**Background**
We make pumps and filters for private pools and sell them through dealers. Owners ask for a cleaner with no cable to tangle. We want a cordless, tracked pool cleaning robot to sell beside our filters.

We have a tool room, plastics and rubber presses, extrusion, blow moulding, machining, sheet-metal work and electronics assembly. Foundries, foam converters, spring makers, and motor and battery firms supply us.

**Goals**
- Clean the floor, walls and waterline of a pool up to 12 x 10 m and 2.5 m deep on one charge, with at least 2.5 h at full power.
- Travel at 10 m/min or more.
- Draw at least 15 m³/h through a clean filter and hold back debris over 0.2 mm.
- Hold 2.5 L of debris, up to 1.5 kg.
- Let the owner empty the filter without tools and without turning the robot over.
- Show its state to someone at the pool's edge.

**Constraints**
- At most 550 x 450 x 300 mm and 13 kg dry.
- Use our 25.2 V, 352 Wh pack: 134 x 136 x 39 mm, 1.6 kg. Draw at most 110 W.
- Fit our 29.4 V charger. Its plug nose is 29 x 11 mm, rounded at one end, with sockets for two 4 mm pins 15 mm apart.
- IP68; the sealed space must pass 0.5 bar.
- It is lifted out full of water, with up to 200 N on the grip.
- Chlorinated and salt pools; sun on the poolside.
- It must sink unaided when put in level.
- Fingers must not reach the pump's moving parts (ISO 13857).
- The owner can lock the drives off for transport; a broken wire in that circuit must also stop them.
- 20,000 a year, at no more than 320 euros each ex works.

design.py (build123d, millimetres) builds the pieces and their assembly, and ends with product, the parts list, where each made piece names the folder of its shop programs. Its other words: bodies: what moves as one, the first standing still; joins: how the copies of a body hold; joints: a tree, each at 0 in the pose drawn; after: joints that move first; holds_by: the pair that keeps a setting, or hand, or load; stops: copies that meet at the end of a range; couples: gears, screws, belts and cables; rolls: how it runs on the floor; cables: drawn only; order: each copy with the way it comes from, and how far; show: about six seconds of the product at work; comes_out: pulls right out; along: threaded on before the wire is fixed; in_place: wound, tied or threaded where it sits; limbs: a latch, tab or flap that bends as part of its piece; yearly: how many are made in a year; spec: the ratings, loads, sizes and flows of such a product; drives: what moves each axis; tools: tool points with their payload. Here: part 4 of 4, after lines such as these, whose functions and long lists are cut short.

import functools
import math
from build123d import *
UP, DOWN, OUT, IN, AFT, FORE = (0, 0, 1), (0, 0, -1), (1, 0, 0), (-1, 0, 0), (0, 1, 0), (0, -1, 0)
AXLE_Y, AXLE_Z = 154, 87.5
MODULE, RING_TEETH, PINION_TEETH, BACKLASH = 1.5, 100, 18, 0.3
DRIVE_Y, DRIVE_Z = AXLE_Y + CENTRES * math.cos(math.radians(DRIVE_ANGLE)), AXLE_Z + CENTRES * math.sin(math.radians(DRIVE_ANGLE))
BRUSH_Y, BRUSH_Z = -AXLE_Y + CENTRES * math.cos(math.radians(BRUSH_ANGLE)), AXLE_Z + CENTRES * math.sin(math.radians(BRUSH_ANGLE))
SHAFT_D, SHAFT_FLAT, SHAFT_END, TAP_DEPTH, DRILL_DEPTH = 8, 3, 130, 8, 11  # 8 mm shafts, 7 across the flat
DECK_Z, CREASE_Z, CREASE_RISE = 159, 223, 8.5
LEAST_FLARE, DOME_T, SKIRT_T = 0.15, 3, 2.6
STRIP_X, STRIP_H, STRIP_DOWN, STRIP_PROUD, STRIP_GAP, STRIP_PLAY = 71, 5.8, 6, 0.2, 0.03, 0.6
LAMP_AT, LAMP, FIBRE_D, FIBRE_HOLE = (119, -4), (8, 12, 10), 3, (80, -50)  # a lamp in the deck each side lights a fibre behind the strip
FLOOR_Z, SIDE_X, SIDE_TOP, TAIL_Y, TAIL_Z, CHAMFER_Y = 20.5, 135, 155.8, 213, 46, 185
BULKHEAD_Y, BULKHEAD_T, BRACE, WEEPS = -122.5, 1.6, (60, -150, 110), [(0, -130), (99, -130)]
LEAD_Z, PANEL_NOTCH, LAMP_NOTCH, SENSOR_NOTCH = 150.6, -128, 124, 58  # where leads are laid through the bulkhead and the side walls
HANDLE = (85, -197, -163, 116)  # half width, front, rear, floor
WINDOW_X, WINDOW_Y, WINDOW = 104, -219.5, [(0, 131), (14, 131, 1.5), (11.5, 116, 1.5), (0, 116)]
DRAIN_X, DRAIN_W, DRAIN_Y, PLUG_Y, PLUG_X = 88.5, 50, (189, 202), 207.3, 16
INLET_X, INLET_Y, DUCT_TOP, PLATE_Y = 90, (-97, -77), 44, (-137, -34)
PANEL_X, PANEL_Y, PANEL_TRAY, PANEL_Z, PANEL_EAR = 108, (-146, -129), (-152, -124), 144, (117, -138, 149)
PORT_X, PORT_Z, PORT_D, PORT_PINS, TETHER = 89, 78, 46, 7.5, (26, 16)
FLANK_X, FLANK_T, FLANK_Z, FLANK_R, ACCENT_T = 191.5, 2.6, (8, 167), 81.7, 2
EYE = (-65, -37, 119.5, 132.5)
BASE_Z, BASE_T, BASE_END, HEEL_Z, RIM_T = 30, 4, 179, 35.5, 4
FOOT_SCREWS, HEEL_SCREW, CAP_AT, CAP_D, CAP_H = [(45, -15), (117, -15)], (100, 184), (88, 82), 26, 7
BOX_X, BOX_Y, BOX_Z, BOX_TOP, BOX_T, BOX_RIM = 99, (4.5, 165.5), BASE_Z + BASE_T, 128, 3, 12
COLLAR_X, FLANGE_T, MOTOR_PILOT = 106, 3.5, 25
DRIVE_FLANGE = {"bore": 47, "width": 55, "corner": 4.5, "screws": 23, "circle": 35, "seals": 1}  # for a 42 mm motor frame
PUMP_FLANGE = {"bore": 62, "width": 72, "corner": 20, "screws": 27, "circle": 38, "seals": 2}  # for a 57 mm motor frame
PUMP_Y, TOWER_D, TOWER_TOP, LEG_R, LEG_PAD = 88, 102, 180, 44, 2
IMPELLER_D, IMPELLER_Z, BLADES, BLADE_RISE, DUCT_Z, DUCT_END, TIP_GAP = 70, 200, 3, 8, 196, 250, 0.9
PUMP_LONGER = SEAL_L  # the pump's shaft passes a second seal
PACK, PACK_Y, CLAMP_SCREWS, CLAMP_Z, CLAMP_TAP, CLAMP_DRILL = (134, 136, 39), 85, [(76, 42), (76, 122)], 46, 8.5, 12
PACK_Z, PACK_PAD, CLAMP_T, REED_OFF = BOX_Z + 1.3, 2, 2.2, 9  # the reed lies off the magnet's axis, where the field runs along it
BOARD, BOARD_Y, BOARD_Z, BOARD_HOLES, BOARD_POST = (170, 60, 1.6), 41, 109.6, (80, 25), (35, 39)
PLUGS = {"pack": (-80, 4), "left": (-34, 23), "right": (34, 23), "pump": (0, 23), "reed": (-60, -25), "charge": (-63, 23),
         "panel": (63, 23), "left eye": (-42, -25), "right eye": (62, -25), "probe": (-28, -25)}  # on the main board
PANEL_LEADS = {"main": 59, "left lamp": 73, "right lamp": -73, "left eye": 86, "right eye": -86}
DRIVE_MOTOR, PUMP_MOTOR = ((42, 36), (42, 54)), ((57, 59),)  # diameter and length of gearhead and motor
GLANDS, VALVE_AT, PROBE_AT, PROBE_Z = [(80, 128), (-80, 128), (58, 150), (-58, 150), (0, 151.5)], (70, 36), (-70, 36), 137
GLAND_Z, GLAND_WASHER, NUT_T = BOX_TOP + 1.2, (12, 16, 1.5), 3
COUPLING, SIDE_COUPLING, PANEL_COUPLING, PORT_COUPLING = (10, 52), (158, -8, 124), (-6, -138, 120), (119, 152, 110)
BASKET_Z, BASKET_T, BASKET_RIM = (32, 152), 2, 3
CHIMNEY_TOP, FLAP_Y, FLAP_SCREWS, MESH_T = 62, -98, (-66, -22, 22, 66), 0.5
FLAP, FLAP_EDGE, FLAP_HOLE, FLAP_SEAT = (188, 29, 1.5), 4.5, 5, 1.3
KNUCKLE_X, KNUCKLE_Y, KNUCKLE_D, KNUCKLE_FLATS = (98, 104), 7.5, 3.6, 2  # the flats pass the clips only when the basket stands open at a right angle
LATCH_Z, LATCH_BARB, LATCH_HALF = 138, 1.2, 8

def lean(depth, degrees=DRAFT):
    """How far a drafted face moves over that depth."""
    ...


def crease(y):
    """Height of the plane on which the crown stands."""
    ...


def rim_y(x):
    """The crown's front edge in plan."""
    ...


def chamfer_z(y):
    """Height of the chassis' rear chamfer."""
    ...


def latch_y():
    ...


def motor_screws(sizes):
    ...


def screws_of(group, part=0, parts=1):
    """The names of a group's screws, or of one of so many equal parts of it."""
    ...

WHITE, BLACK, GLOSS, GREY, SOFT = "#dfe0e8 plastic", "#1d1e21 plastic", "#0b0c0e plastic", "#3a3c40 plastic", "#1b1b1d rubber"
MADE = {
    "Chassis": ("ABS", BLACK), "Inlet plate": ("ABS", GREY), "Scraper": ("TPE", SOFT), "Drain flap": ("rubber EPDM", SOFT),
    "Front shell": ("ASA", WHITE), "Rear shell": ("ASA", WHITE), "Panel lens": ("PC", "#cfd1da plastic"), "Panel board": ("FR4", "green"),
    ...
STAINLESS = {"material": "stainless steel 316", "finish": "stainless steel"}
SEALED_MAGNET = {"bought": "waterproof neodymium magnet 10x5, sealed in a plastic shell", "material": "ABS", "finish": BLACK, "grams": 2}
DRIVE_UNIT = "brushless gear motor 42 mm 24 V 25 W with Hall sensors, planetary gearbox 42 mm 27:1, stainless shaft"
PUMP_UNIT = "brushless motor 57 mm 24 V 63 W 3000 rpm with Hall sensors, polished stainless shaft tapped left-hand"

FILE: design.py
def thread(male, d, pitch, at, z0, z1):
    return {"male": male, "d": d, "pitch": pitch, "from": [*at, z0], "to": [*at, z1]}


def face_threads(sizes):
    return [thread(False, 4, 0.7, at, 0, -7) for at in motor_screws(sizes)]


def end_thread(longer=0):
    end = SHAFT_END - COLLAR_X + longer
    return [thread(False, 3, 0.5, (0, 0), end, end - TAP_DEPTH)]


BOUGHT = {
    "Drive motor": {"bought": DRIVE_UNIT, "material": "steel", "finish": "zinc steel", "grams": 690, "threads": face_threads(DRIVE_FLANGE)},
    "Drive motor shaft": {"bought": DRIVE_UNIT, **STAINLESS, "grams": 17, "threads": end_thread()},
    "Pump motor": {"bought": PUMP_UNIT, "material": "steel", "finish": "blackened steel", "grams": 640, "threads": face_threads(PUMP_FLANGE)},
    "Pump motor shaft": {"bought": PUMP_UNIT, **STAINLESS, "grams": 19, "threads": end_thread(PUMP_LONGER)},
    "Battery": {"bought": "lithium-ion battery pack 7S4P 25.2 V 14 Ah 352 Wh with protection board and thermistor", "material": "PVC",
                "finish": "#2456b0 plastic", "grams": 1600},
    "Lip seal": {"bought": "rotary shaft lip seal DIN 3760 AS 8x16x5 FKM, twin lip, stainless spring, greased", "material": "rubber FKM", "finish": "#5a3a28 rubber", "grams": 1},
    "Flange O-ring": {"bought": "ORING 47x2", "material": "rubber EPDM", "finish": "black rubber"},
    "Pump O-ring": {"bought": "ORING 62x2", "material": "rubber EPDM", "finish": "black rubber"},
    "Pinion washer": {"bought": "flat rubber washer M3, EPDM, 3.2x7x1.5", "material": "rubber EPDM", "finish": "black rubber", "grams": 0.1},
    "Relief valve": {"bought": "pressure relief valve M12x1.5 for battery housings, IP68, opens outward at 0.3 bar", "material": "PA6", "finish": GREY, "grams": 4,
                     "threads": [thread(True, 12, 1.5, (0, 0), 0, -8)]},
    "Gland": {"bought": "GLAND M12", "finish": GREY},
    "Gland seal": {"bought": "flat sealing washer M12, EPDM, 12x16x1.5", "material": "rubber EPDM", "finish": "black rubber", "grams": 0.2},
    "Gland nut": {"bought": "gland lock nut M12x1.5, brass", "material": "brass C360", "finish": "nickel", "grams": 2,
                  "threads": [thread(False, 12, 1.5, (0, 0), 0, NUT_T)]},
    "Lead coupling": {"bought": "inline connector pair M8, 3 poles, IP68, 4 A, moulded on the lead", "material": "PVC", "finish": BLACK, "grams": 10},
    "Panel coupling": {"bought": "inline connector pair M8, 8 poles, IP68, 1.5 A, moulded on the lead", "material": "PVC", "finish": BLACK, "grams": 10},
    "Battery pad": {"bought": "self-adhesive EPDM foam pad 134x136x2", "material": "foam", "finish": "black foam", "grams": 5},
    "Key pad": {"bought": "self-adhesive conductive foam pad 8x6x8", "material": "foam", "finish": "grey foam", "grams": 0.1},
    "Washer": {"bought": "ISO7089 M3", **STAINLESS},
    "Reed switch": {"bought": "reed switch, normally closed, potted, 100 V 0.25 A", "material": "ABS", "finish": BLACK, "grams": 3},
    "Front sensor": {"bought": "infrared distance sensor 5 V, potted IP68, shaped window", "material": "PC", "finish": GLOSS, "grams": 12},
    "Side sensor": {"bought": "infrared distance sensor 5 V, potted IP68, flat window", "material": "PC", "finish": GLOSS, "grams": 12},
    "Water probe": {"bought": "water sensor with two electrodes 3.3 V, potted IP68", "material": "ABS", "finish": BLACK, "grams": 6},
    "Panel potting": {"bought": "clear polyurethane potting resin", "material": "resin", "finish": "clear", "grams": 45},
    "Port potting": {"bought": "clear polyurethane potting resin", "material": "resin", "finish": "clear", "grams": 10},
    "Strip lamp": {"bought": "LED lamp 8 mm, blue and amber, 5 V 20 mA, narrow beam, potted IP68", "material": "PC", "finish": "clear", "grams": 2},
    "Dome magnet": SEALED_MAGNET,
    "Cap magnet": SEALED_MAGNET,
    **{f"Screw {size}": {"bought": f"TAPPING {size}", **STAINLESS} for size in ("2.9x9.5", "2.9x13", "3.5x13", "3.5x25", "4.2x16")},
    # The M3 screws go in with thread locker. The M4 go in with PTFE paste, which parts stainless from aluminium and does not crack the box.
    **{f"Screw {size}": {"bought": f"ISO7045 {size}", **STAINLESS} for size in ("M3x8", "M4x10")},
    "Collar screw": {"bought": "pan head screw with collar DIN 967 M4x10, tightened to 0.6 N m", **STAINLESS, "grams": 2, "threads": [thread(True, 4, 0.7, (0, 0), 0, -10)]},
    "Sealing screw": {"bought": "self-sealing pan head screw M4x8 with O-ring under the head", **STAINLESS, "grams": 2, "threads": [thread(True, 4, 0.7, (0, 0), 0, -8)]},
    "Impeller screw": {"bought": "pan head screw M3x8, left-hand thread", **STAINLESS, "grams": 1, "threads": [thread(True, 3, 0.5, (0, 0), 0, -8)]},
}
HANDS = (("left", 1), ("right", -1))
RATIO = RING_TEETH / PINION_TEETH
LIFT, UNLATCH, SWING = 300, 6, 178


def names(piece, *numbers):
    return [f"{piece}-{k}" for k in numbers or (1,)]


def put(what, way=UP, travel=60, **words):
    return {"put": what if isinstance(what, list) else [what], "from": list(way), "travel": travel, **words}


def group(name, first, *steps):
    return {"group": name, "steps": [{"put": first if isinstance(first, list) else [first]}, *steps]}


def motor_unit(k, flange, ring, seals, motor, way):
    back = tuple(-v for v in way)
    return group(f"motor unit {k}", flange, *[put(seal, way, 20) for seal in names("Lip seal", *seals)], put(ring, back, 15), put(motor, back, 45),
                 put(screws_of("motors", k - 1, 3), way, 20))


def brush_unit(k):
    way = (HANDS[k][1], 0, 0)
    back = (-way[0], 0, 0)
    return group(f"brush {k + 1}", f"Roller half-{2 * k + 1}", put(f"Brush sheet-{k + 1}", back, 70), put(f"Roller half-{2 * k + 2}", back, 70),
                 put(screws_of("rollers", 2 * k, 4), way, 70), put(screws_of("rollers", 2 * k + 1, 4), back, 70), put(f"Brush shaft-{k + 1}", way, 140))


def pinion_steps(n):
    """The bush, pinion and screw on one of the four shafts; a motor's takes a rubber washer."""
    way = (HANDS[(n - 1) % 2][1], 0, 0)
    washer = [put(f"Pinion washer-{n}", way, 40)] if n < 3 else []
    return [put(f"Pinion bush-{n}", way, 30), put(f"Pinion-{n}", way, 50), *washer, put(screws_of("pinions")[n - 1], way, 40)]


def side_steps(k):
    """All that goes onto one side of the body."""
    (hand, side), pair = HANDS[k], (2 * k + 1, 2 * k + 2)
    way, back, name = (side, 0, 0), (-side, 0, 0), hand.capitalize()
    return [
        put(names("Wheel bush", *pair), way, 40), put(names("Wheel", *pair), way, 40), put(names("End cap", *pair), way, 30), put(screws_of("axles", k, 2), way, 50),
        put(f"Lead coupling-{k + 1}", way, 40), put(f"Side float-{k + 1}", way, 60),
        group(f"{hand} flank", f"{name} side cover-1", put(f"Side sensor-{k + 1}", back, 30), put(screws_of("side eyes", k, 2), back, 20)), put(f"@{hand} flank", way, 60),
        put(screws_of("flanks", k, 2), way, 60), put(f"{name} accent-1", way, 20),
        {"put": [f"Track-{k + 1}"], "in_place": "wound"},  # the endless belt is stretched and rolled on by hand
        put(names("Wheel cover", *pair), way, 20), put(screws_of("wheel covers", k, 2), way, 20), put(names(f"{name} trim", 1, 2), way, 20),
    ]


def hinge(name, y, z):
    return {"name": name, "type": "hinge", "on": "frame", "moves": name, "at": [0, y, z], "axis": [1, 0, 0]}


def wheel_body(k):
    return [f"Wheel-{k}", f"Wheel cover-{k}", f"{'Left' if k < 3 else 'Right'} trim-{2 - k % 2}", *screws_of("wheel covers", k - 1, 4)]


def lead(d, *points):
    return {"d": d, "finish": "black rubber", "through": [["frame", list(at), list(way)] for at, way in points]}


def plug(name):
    """Where a lead rises into its plug under the main board."""
    x, y = PLUGS[name]
    return (-x, BOARD_Y + y, BOARD_Z - BOARD[2] - 8), UP


def through_gland(k, name, lane):
    """From outside the box down through a gland, between the drive motors, and to a plug."""
    (x, y), (u, z), ((px, py, _), _) = GLANDS[k], lane, plug(name)
    inward = (-math.copysign(1, x), 0, 0)
    turn = [((x + 15 * inward[0], y, z), inward)] if x else []
    return [((x, y, GLAND_Z + 23), DOWN), ((x, y, BOX_TOP - 9), DOWN), *turn, ((u, 112, z), FORE), ((u, 78, z), FORE),
            (((u + px) / 2, (py + 70) / 2 - 6, 85), (px - u, py - 70, 0)), plug(name)]


def coupled(at, way):
    """A lead's way through a coupling."""
    return [(tuple(p + end * (COUPLING[1] / 2 + 1) * v for p, v in zip(at, way)), way) for end in (-1, 1)]


def flank_lead(side, k, name):
    inward, (x, y, z) = (-side, 0, 0), SIDE_COUPLING
    return lead(3.5, ((side * (FLANK_X - 17.3), (EYE[0] + EYE[1]) / 2, (EYE[2] + EYE[3]) / 2), inward), *coupled((side * x, y, z), AFT),
                ((side * 156, 44, 136), (-side * 0.2, 1, 0.9)), *[((side * (SIDE_X + u), SENSOR_NOTCH, LEAD_Z), inward) for u in (4, -5)],
                ((side * 112, 80, 149), (-side * 0.3, 1, 0)), ((side * 92, 118, 164), (-side, 0.8, 0)), *through_gland(k, name, (side * 9, 100)))


def panel_lead(name):
    return (PANEL_LEADS[name], PANEL_EAR[1], PANEL_Z + 0.4), DOWN


def lamp_lead(hand, side):
    x, y = LAMP_AT
    return lead(3, ((side * x, y, DECK_Z - 0.2 - LAMP[1]), DOWN), ((side * (x - 1), y - 14, 137), FORE), ((side * 119, -92, 146), (side * 0.1, -1, 0.2)),
                *[((side * LAMP_NOTCH, BULKHEAD_Y + v, LEAD_Z), FORE) for v in (3, -3)], ((side * 124, -134, 138), (-side * 0.2, -0.2, -1)),
                ((side * 96, -134, 127), (-side, 0, 0)), (panel_lead(f"{hand} lamp")[0], UP))


def service_loop(x0, x1, y0, y1, z):
    """A lead's spare length, laid flat over the pack: out along x at the first y, round and back at the second."""
    return [((x0, y0, z), IN), ((x1, y0, z), IN), ((x1 - abs(y1 - y0) / 2, (y0 + y1) / 2, z), (0, math.copysign(1, y1 - y0), 0)), ((x1, y1, z), OUT), ((x0 - 10, y1, z), OUT)]


def fibre():
    """A side-glowing light fibre, sleeved but for its run behind the strip. It goes from over one lamp to over the other, so the dome lifts out without a wire."""
    (x, y), (u, v), back = LAMP_AT, FIBRE_HOLE, SKIRT_T + FIBRE_D / 2 + 0.8
    half = [((x, y, DECK_Z + 0.5), UP), ((x, y, DECK_Z + 8), UP), ((106, y - 4, 190), (-1, -0.7, 0.8)), ((88, v + 13, 199), (-0.8, -1, 0.2)),
            *[((u, v, crease(v) + h), UP) for h in (-4, 1)], ((u, v - 12, crease(v) + 11), FORE), ((u, v - 38, crease(v - 38) - 1), (-0.15, -1, -0.7))]
    for at in (STRIP_X - 1, 58, 40, 20, 0):
        way = Vector(-1, rim_y(at - 0.5) - rim_y(at + 0.5), 0).normalized()
        half.append(((at + back * way.Y, rim_y(at) - back * way.X, crease(rim_y(at)) - STRIP_DOWN + 0.6), (way.X, way.Y, way.Y * lean(1, CREASE_RISE))))
    points = half + [((-p[0], p[1], p[2]), (w[0], -w[1], -w[2])) for p, w in half[-2::-1]]
    return {"d": FIBRE_D, "finish": "clear", "through": [["filter", list(at), list(way)] for at, way in points]}


# Supply rails. PACK: 25.2 V from the battery through a 10 A fuse, 4 A running and 9 A peak. VM: the pack behind the power switch, which is on only while the reed
# switch is closed, so the safety cap or a broken lead cuts the drives; it feeds the three motor drivers. +3V3: step-down converter, 2 A, for processor, gyroscope,
# leak sensor and panel. +5V: step-down converter, 1 A, for sensors, Hall switches and strip lamps. The power key puts the processor to sleep, which shuts down
# +5V and the drivers and leaves 0.2 mA; the charger's voltage locks the drivers out. A diode from VM to the pack limits VM when the tracks are turned by hand.
# Each drive motor (0.3 A running, 0.6 A at rated torque, 2 A peak) and the pump (3.2 A, 5 A peak) has its own three-phase driver,
# and one lead of three phases and five Hall wires. The leads of pack and reed switch have 200 to spare, and are plugged in with the floor beside the box.
# The touch panel (power key, modes; eight wires) carries the leads of both front sensors and both strip lamps. Panel, side sensors, charging port (29.4 V, 2.5 A,
# 4 A fuse) and water probe each have a lead and a gland; all but the probe's unplug at a coupling outside the box.
CABLES = [
    lead(5, ((PACK[0] / 2, PACK_Y - PACK[1] / 2 + 3, PACK_Z + 5), OUT), ((88, 18, 60), UP), *service_loop(68, -20, 14, 48, 80), plug("pack")),
    *[lead(5, ((side * 16, DRIVE_Y - 12, DRIVE_Z - 12), (-side, -1, 0)), ((side * 17, 66, 83), (side, -0.4, 0)), plug(hand)) for hand, side in HANDS],
    lead(5, ((0, PUMP_Y + 2, TOWER_TOP - PUMP_MOTOR[0][1]), DOWN), ((0, PUMP_Y + 2, 98), DOWN), ((0, 77, 83), FORE), plug("pump")),
    lead(3, ((CAP_AT[0], CAP_AT[1] + REED_OFF - 14, BOX_Z + 3), FORE), ((89, 62, 54), UP), ((88, 46, 76), (-0.3, -0.7, 0.6)),
         *service_loop(62, -22, 39, 21, 80), plug("reed")),
    flank_lead(1, 0, "left eye"),
    flank_lead(-1, 1, "right eye"),
    lead(4.5, ((PORT_X, TAIL_Y - 16, PORT_Z), FORE), ((106, 173, 62), (0.7, -1, -0.1)), *coupled(PORT_COUPLING, UP), ((104, 151, 151), (-1, 0, 0.3)),
         ((72, 150, 167), IN), *through_gland(2, "charge", (9, 93))),
    lead(4.5, panel_lead("main"), *coupled(PANEL_COUPLING, IN), ((-92, -143, 120), IN), ((-125, -148, 135), (-0.6, 0.3, 1)),
         *[((PANEL_NOTCH, BULKHEAD_Y + v, LEAD_Z), AFT) for v in (-3, 3)], ((-124, -70, 135), AFT), ((-120, 20, 131), AFT),
         ((-104, 132, 140), (0.2, 1, 0.1)), ((-74, 153, 167), OUT), *through_gland(3, "panel", (-9, 93))),
    lead(3, ((PROBE_AT[0], PROBE_AT[1] + 20, PROBE_Z + 2), AFT), ((-68, 70, 153), (0.1, 1, 0.5)), ((-60, 112, 162), (0.3, 1, 0)),
         ((-14, 152, 165), OUT), *through_gland(4, "probe", (-8, 107))),
    *[lead(3, ((side * WINDOW_X, WINDOW_Y + 12, WINDOW[0][1] - 11), AFT), ((side * 98, -164, 124), AFT), (panel_lead(f"{hand} eye")[0], UP)) for hand, side in HANDS],
    *[lamp_lead(hand, side) for hand, side in HANDS],
    fibre(),
]

product = {
    "name": "Cordless tracked pool cleaner",
    "yearly": 20000,
    "pieces": {**{name: {"folder": name.lower().replace(" ", "_"), "material": material, "finish": finish} for name, (material, finish) in MADE.items()}, **BOUGHT},
    "bodies": {
        "frame": ["Chassis-1"],
        **{f"{hand} track": wheel_body(2 * k + 1) for k, (hand, _) in enumerate(HANDS)},
        **{f"{hand} front wheel": wheel_body(2 * k + 2) for k, (hand, _) in enumerate(HANDS)},
        **{f"{hand} motor": [f"Pinion-{k + 1}", f"Drive motor shaft-{k + 1}", f"Pinion washer-{k + 1}", screws_of("pinions")[k]]
           for k, (hand, _) in enumerate(HANDS)},
        **{f"{hand} brush": [f"Pinion-{k + 3}", f"Brush shaft-{k + 1}", f"Brush sheet-{k + 1}", *names("Roller half", 2 * k + 1, 2 * k + 2), screws_of("pinions")[k + 2],
                             *screws_of("rollers", k, 2)] for k, (hand, _) in enumerate(HANDS)},
        "impeller": ["Impeller-1", "Pump motor shaft-1", *screws_of("impeller")],
        "filter": ["Dome-1", "Light strip-1", "Dome skirt-1", *names("Dome magnet", 3, 4), "Filter bracket-1", "Lid mesh-1", *screws_of("dome"), *screws_of("bracket")],
        "basket": ["Basket-1", *names("Side mesh", 1, 2), "Rear mesh-1", "Inlet flap-1", *names("Washer", 1, 2, 3, 4), *screws_of("flap")],
        "safety cap": ["Safety cap-1", "Cap magnet-1"],
    },
    "joins": [
        *[[f"Drain flap-{k}", "Chassis-1", "snap"] for k in (1, 2)],
        *[[f"Pinion bush-{k}", "Chassis-1", "press"] for k in (1, 2, 3, 4)],
        *[[wheel_body(k)[2], f"Wheel cover-{k}", "snap"] for k in (1, 2, 3, 4)],
        *[[f"{hand} accent-1", f"{hand} side cover-1", "snap"] for hand in ("Left", "Right")],
        *[[f"Lip seal-{k}", f"Motor flange-{k}" if k < 3 else "Pump flange-1", "press"] for k in (1, 2, 3, 4)],
        *[[f"Strip lamp-{k}", "Front shell-1", "glue"] for k in (1, 2)], ["Rear housing-1", "Rear shell-1", "snap"],
        *[[f"Charge pin-{k}", "Charge socket-1", "press"] for k in (1, 2)],
        *[[f"Dome magnet-{k}", "Front shell-1" if k < 3 else "Dome skirt-1", "glue"] for k in (1, 2, 3, 4)],
        *[[mesh, "Basket-1", "weld"] for mesh in (*names("Side mesh", 1, 2), "Rear mesh-1")],
        ["Lid mesh-1", "Filter bracket-1", "weld"], ["Scraper-1", "Chassis-1", "snap"], ["Light strip-1", "Dome skirt-1", "glue"],
        ["Charge socket-1", "Rear shell-1", "weld"], ["Port cover-1", "Charge socket-1", "press"], ["Panel potting-1", "Panel lens-1", "glue"],
        ["Panel potting-1", "Panel board-1", "glue"],
        *[["Port potting-1", other, "glue"] for other in ("Charge socket-1", *names("Charge pin", 1, 2))],
        *[[f"Key pad-{k}", "Panel board-1", "glue"] for k in (1, 2, 3, 4)],
        ["Battery pad-1", "Box floor-1", "glue"], ["Reed switch-1", "Box floor-1", "glue"], ["Cap magnet-1", "Safety cap-1", "glue"],
    ],
    "joints": [
        *[hinge(f"{hand} {part}", y, z) for hand, _ in HANDS
          for part, y, z in (("track", AXLE_Y, AXLE_Z), ("front wheel", -AXLE_Y, AXLE_Z), ("motor", DRIVE_Y, DRIVE_Z), ("brush", BRUSH_Y, BRUSH_Z))],
        {"name": "impeller", "type": "hinge", "on": "frame", "moves": "impeller", "at": [0, PUMP_Y, IMPELLER_Z], "axis": [0, 0, -1]},
        # Two pairs of magnets hold the dome down with about 20 N; the basket is unlatched and swung open once it is out.
        {"name": "filter", "type": "slide", "on": "frame", "moves": "filter", "at": [0, sum(INLET_Y) / 2, DUCT_TOP], "axis": [0, 0, 1],
         "range": [0, LIFT], "comes_out": True},
        {"name": "basket", "type": "hinge", "on": "filter", "moves": "basket", "at": [0, KNUCKLE_Y, BASKET_Z[1] + 1], "axis": [1, 0, 0], "range": [0, SWING],
         "after": {"filter": LIFT, "latch": UNLATCH}, "holds_by": ["Filter bracket-1", "Basket-1"]},
        {"name": "safety cap", "type": "slide", "on": "frame", "moves": "safety cap", "at": [*CAP_AT, BASE_Z], "axis": [0, 0, -1], "range": [0, 12], "comes_out": True,
         "holds_by": ["Safety cap-1", "Box floor-1"]},  # it is pulled right out and put aside before a run
    ],
    "limbs": [
        {"name": "latch", "of": "Filter bracket-1", "box": [[-LATCH_HALF - 7, latch_y() - 3, LATCH_Z - 9], [LATCH_HALF + 7, latch_y() + 2, BASKET_Z[1] - 0.5]],
         "at": [0, latch_y() - 1, BASKET_Z[1]], "axis": [-1, 0, 0], "range": [0, UNLATCH]},
        {"name": "inlet flap", "of": "Inlet flap-1", "box": [[-FLAP[0], 5, -1], [FLAP[0], FLAP[1], 3]], "at": [0, FLAP_Y + 5, CHIMNEY_TOP + FLAP[2]],
         "axis": [1, 0, 0], "range": [0, 70]},
        *[{"name": f"{hand} drain", "of": f"Drain flap-{k}", "box": [[-DRAIN_W, CHAMFER_Y, 0], [DRAIN_W, DRAIN_Y[1] + 1, TAIL_Z]],
           "at": [0, DRAIN_Y[1] + 1, chamfer_z(DRAIN_Y[1] + 1) - 1], "axis": [1, 0, 0], "range": [0, 35]} for k, (hand, _) in enumerate(HANDS, 1)],
    ],
    "stops": [{"joint": "filter", "at": 0, "between": ["Dome skirt-1", "Front shell-1"]}, {"joint": "basket", "at": 0, "between": ["Basket-1", "Filter bracket-1"]},
              {"joint": "basket", "at": SWING, "between": ["Basket-1", "Dome skirt-1"]}, {"joint": "safety cap", "at": 0, "between": ["Safety cap-1", "Box floor-1"]}],
    "couples": [couple for k, (hand, _) in enumerate(HANDS) for couple in (
        {"follows": f"{hand} motor", "drive": f"{hand} track", "ratio": RATIO, "between": [f"Pinion-{k + 1}", f"Wheel-{2 * k + 1}"]},
        {"follows": f"{hand} front wheel", "drive": f"{hand} track", "between": names("Wheel", 2 * k + 2, 2 * k + 1), "belt": f"Track-{k + 1}"},
        {"follows": f"{hand} brush", "drive": f"{hand} front wheel", "ratio": RATIO, "between": [f"Pinion-{k + 3}", f"Wheel-{2 * k + 2}"]})],
    "rolls": {"along": [0, -1, 0], "wheels": [[f"{hand} {part}", f"Wheel-{2 * k + n}"] for k, (hand, _) in enumerate(HANDS)
                                              for n, part in enumerate(("track", "front wheel"), 1)], "driven_by": "left track"},
    "drives": [
        *[{"joint": f"{hand} track", "by": [f"Drive motor-{k + 1}", f"Drive motor shaft-{k + 1}"], "rated": 3, "peak": 7, "speed": 132}
          for k, (hand, _) in enumerate(HANDS)],
        {"joint": "impeller", "by": ["Pump motor-1", "Pump motor shaft-1"], "rated": 0.2, "peak": 0.4, "speed": 18000},
    ],
    "tools": [{"on": "Basket-1", "at": [0, -50, 70], "payload_kg": 1.5}],
    "cables": CABLES,
    "order": [
        {"put": ["Chassis-1"]}, put(names("Drain flap", 1, 2), DOWN, 30), put("Inlet plate-1", DOWN), put(screws_of("inlet"), DOWN, 20), put("Scraper-1", DOWN, 20),
        put(names("Washer", 5, 6), DOWN, 20), put(screws_of("scraper"), DOWN, 20),
        *[motor_unit(k, f"Motor flange-{k}", f"Flange O-ring-{k}", (k,), [f"Drive motor-{k}", f"Drive motor shaft-{k}"], way) for k, way in ((1, OUT), (2, IN))],
        motor_unit(3, "Pump flange-1", "Pump O-ring-1", (3, 4), ["Pump motor-1", "Pump motor shaft-1"], UP),
        group("floor", "Box floor-1", put("Battery pad-1"), put("Battery-1"), put("Battery clamp-1"), put(screws_of("clamp")), put("Reed switch-1"),
              put("Box gasket-1", UP, 60)),

        group("box", "Motor box-1", put(names("Gland seal", *range(1, 7)), UP, 40), put([*names("Gland", *range(1, 6)), "Relief valve-1"], UP, 40),
              put(names("Gland nut", *range(1, 7)), DOWN, 120), put("Main board-1", DOWN, 100),
              put(screws_of("board"), DOWN, 100),
              *[step for k, way in enumerate((OUT, IN, UP)) for step in (put(f"@motor unit {k + 1}", way, 110), put(screws_of("flanges", k, 3), way, 20))],
              put("Water probe-1", UP, 20), put(screws_of("probe"), UP, 20), put("@floor", DOWN, 160), put(screws_of("box"), UP, 110)),
        put("@box", UP, 160), put(screws_of("feet"), DOWN, 20), put(screws_of("heel"), UP, 140), *pinion_steps(1), *pinion_steps(2),
        brush_unit(0), brush_unit(1), group("brushes", "Centre support-1", put("@brush 1", OUT, 30), put("@brush 2", IN, 30)),
        put("@brushes", DOWN, 110), put(screws_of("support")), *pinion_steps(3), *pinion_steps(4),
        put("Tail float-1", UP, 130), put(["Lead coupling-3", "Panel coupling-1"], UP, 90), group("keys", "Panel board-1", put(names("Key pad", 1, 2, 3, 4), UP, 10)),
        group("panel", "Panel lens-1", put("@keys", DOWN, 20), {"put": ["Panel potting-1"], "in_place": "poured"}),
        group("front", "Front shell-1", put("@panel", DOWN, 160), put(screws_of("panel"), DOWN, 160),
              {"put": names("Front sensor", 1, 2), "path": [[0, 8, 0], [0, 0, -130]]}, put(screws_of("front eyes"), DOWN, 130), put(names("Dome magnet", 1, 2), UP, 20),
              put(names("Strip lamp", 1, 2), UP, 20)),
        {"put": ["@front"], "path": [[0, -70, 0], [0, 0, 170]]},
        group("port", "Charge socket-1", put(names("Charge pin", 1, 2), AFT, 30), {"put": ["Port potting-1"], "in_place": "poured"}),
        group("rear", "Rear shell-1", put("@port", AFT, 40), put("Port cover-1", AFT, 30)), put("@rear", UP, 180),
        put(screws_of("ears"), DOWN, 150), put(screws_of("tail"), DOWN, 120), put(screws_of("nose", 0, 2), OUT, 30), put(screws_of("nose", 1, 2), IN, 30),
        put("Impeller-1"), put(screws_of("impeller")), put("Impeller cover-1"), put(screws_of("duct"), UP, 80), put("Float-1", UP, 90),
        group("housing", "Rear housing-1", put("Rear cap-1"), put(screws_of("cap"), DOWN, 100)), put("@housing", UP, 110), put(screws_of("housing")),
        *side_steps(0), *side_steps(1),
        group("basket", "Basket-1", put("Inlet flap-1", UP, 100), put(names("Washer", 1, 2, 3, 4), UP, 100), put(screws_of("flap"), UP, 100),
              *[{"put": [f"Side mesh-{k + 1}"], "path": [[-4 * side, 0, 0], [0, 0, 130]]} for k, (_, side) in enumerate(HANDS)],
              {"put": ["Rear mesh-1"], "path": [[0, -2, 0], [0, 0, 130]]}),
        group("bracket", "Filter bracket-1", put("Lid mesh-1", DOWN)),
        group("filter", "Dome skirt-1", put(names("Dome magnet", 3, 4), DOWN, 20), put("Light strip-1", FORE, 45), put("Dome-1"), put(screws_of("dome"), DOWN, 80),
              put("@bracket", DOWN, 70), put(screws_of("bracket"), DOWN, 70), put("@basket", AFT, 40, turn={"at": [0, KNUCKLE_Y, BASKET_Z[1] + 1], "axis": [1, 0, 0], "angle": 90})),
        put("@filter", UP, 240), group("cap", "Safety cap-1", put("Cap magnet-1", UP, 10)), put("@cap", DOWN, 30),
    ],
    "show": [
        {"move": {"safety cap": 12}, "seconds": 0.3},
        {"light": True, "seconds": 0.3},
        {"move": {"inlet flap": 60, "impeller": 360}, "seconds": 0.3},
        {"move": {"left track": 240, "right track": 240, "impeller": 2160}, "seconds": 3, "steady": True},
        {"move": {"inlet flap": 0}, "seconds": 0.2},
        {"move": {"filter": LIFT}, "seconds": 1.1},
        {"move": {"latch": UNLATCH}, "seconds": 0.2},
        {"move": {"basket": 100}, "seconds": 0.9},
    ],
    "spec": {
        "size": [395, 495, 265], "grams": 11500, "volts": 25.2, "watts": 110, "ip": 68,
        # The robot lifted full of water by its handle, and the motor box at its test pressure.
        "loads": [{"on": "Front shell-1", "newtons": 200, "way": list(FORE), "at": [0, HANDLE[1], 135]}, {"in": "Motor box-1", "bar": 0.5}],
    },
}
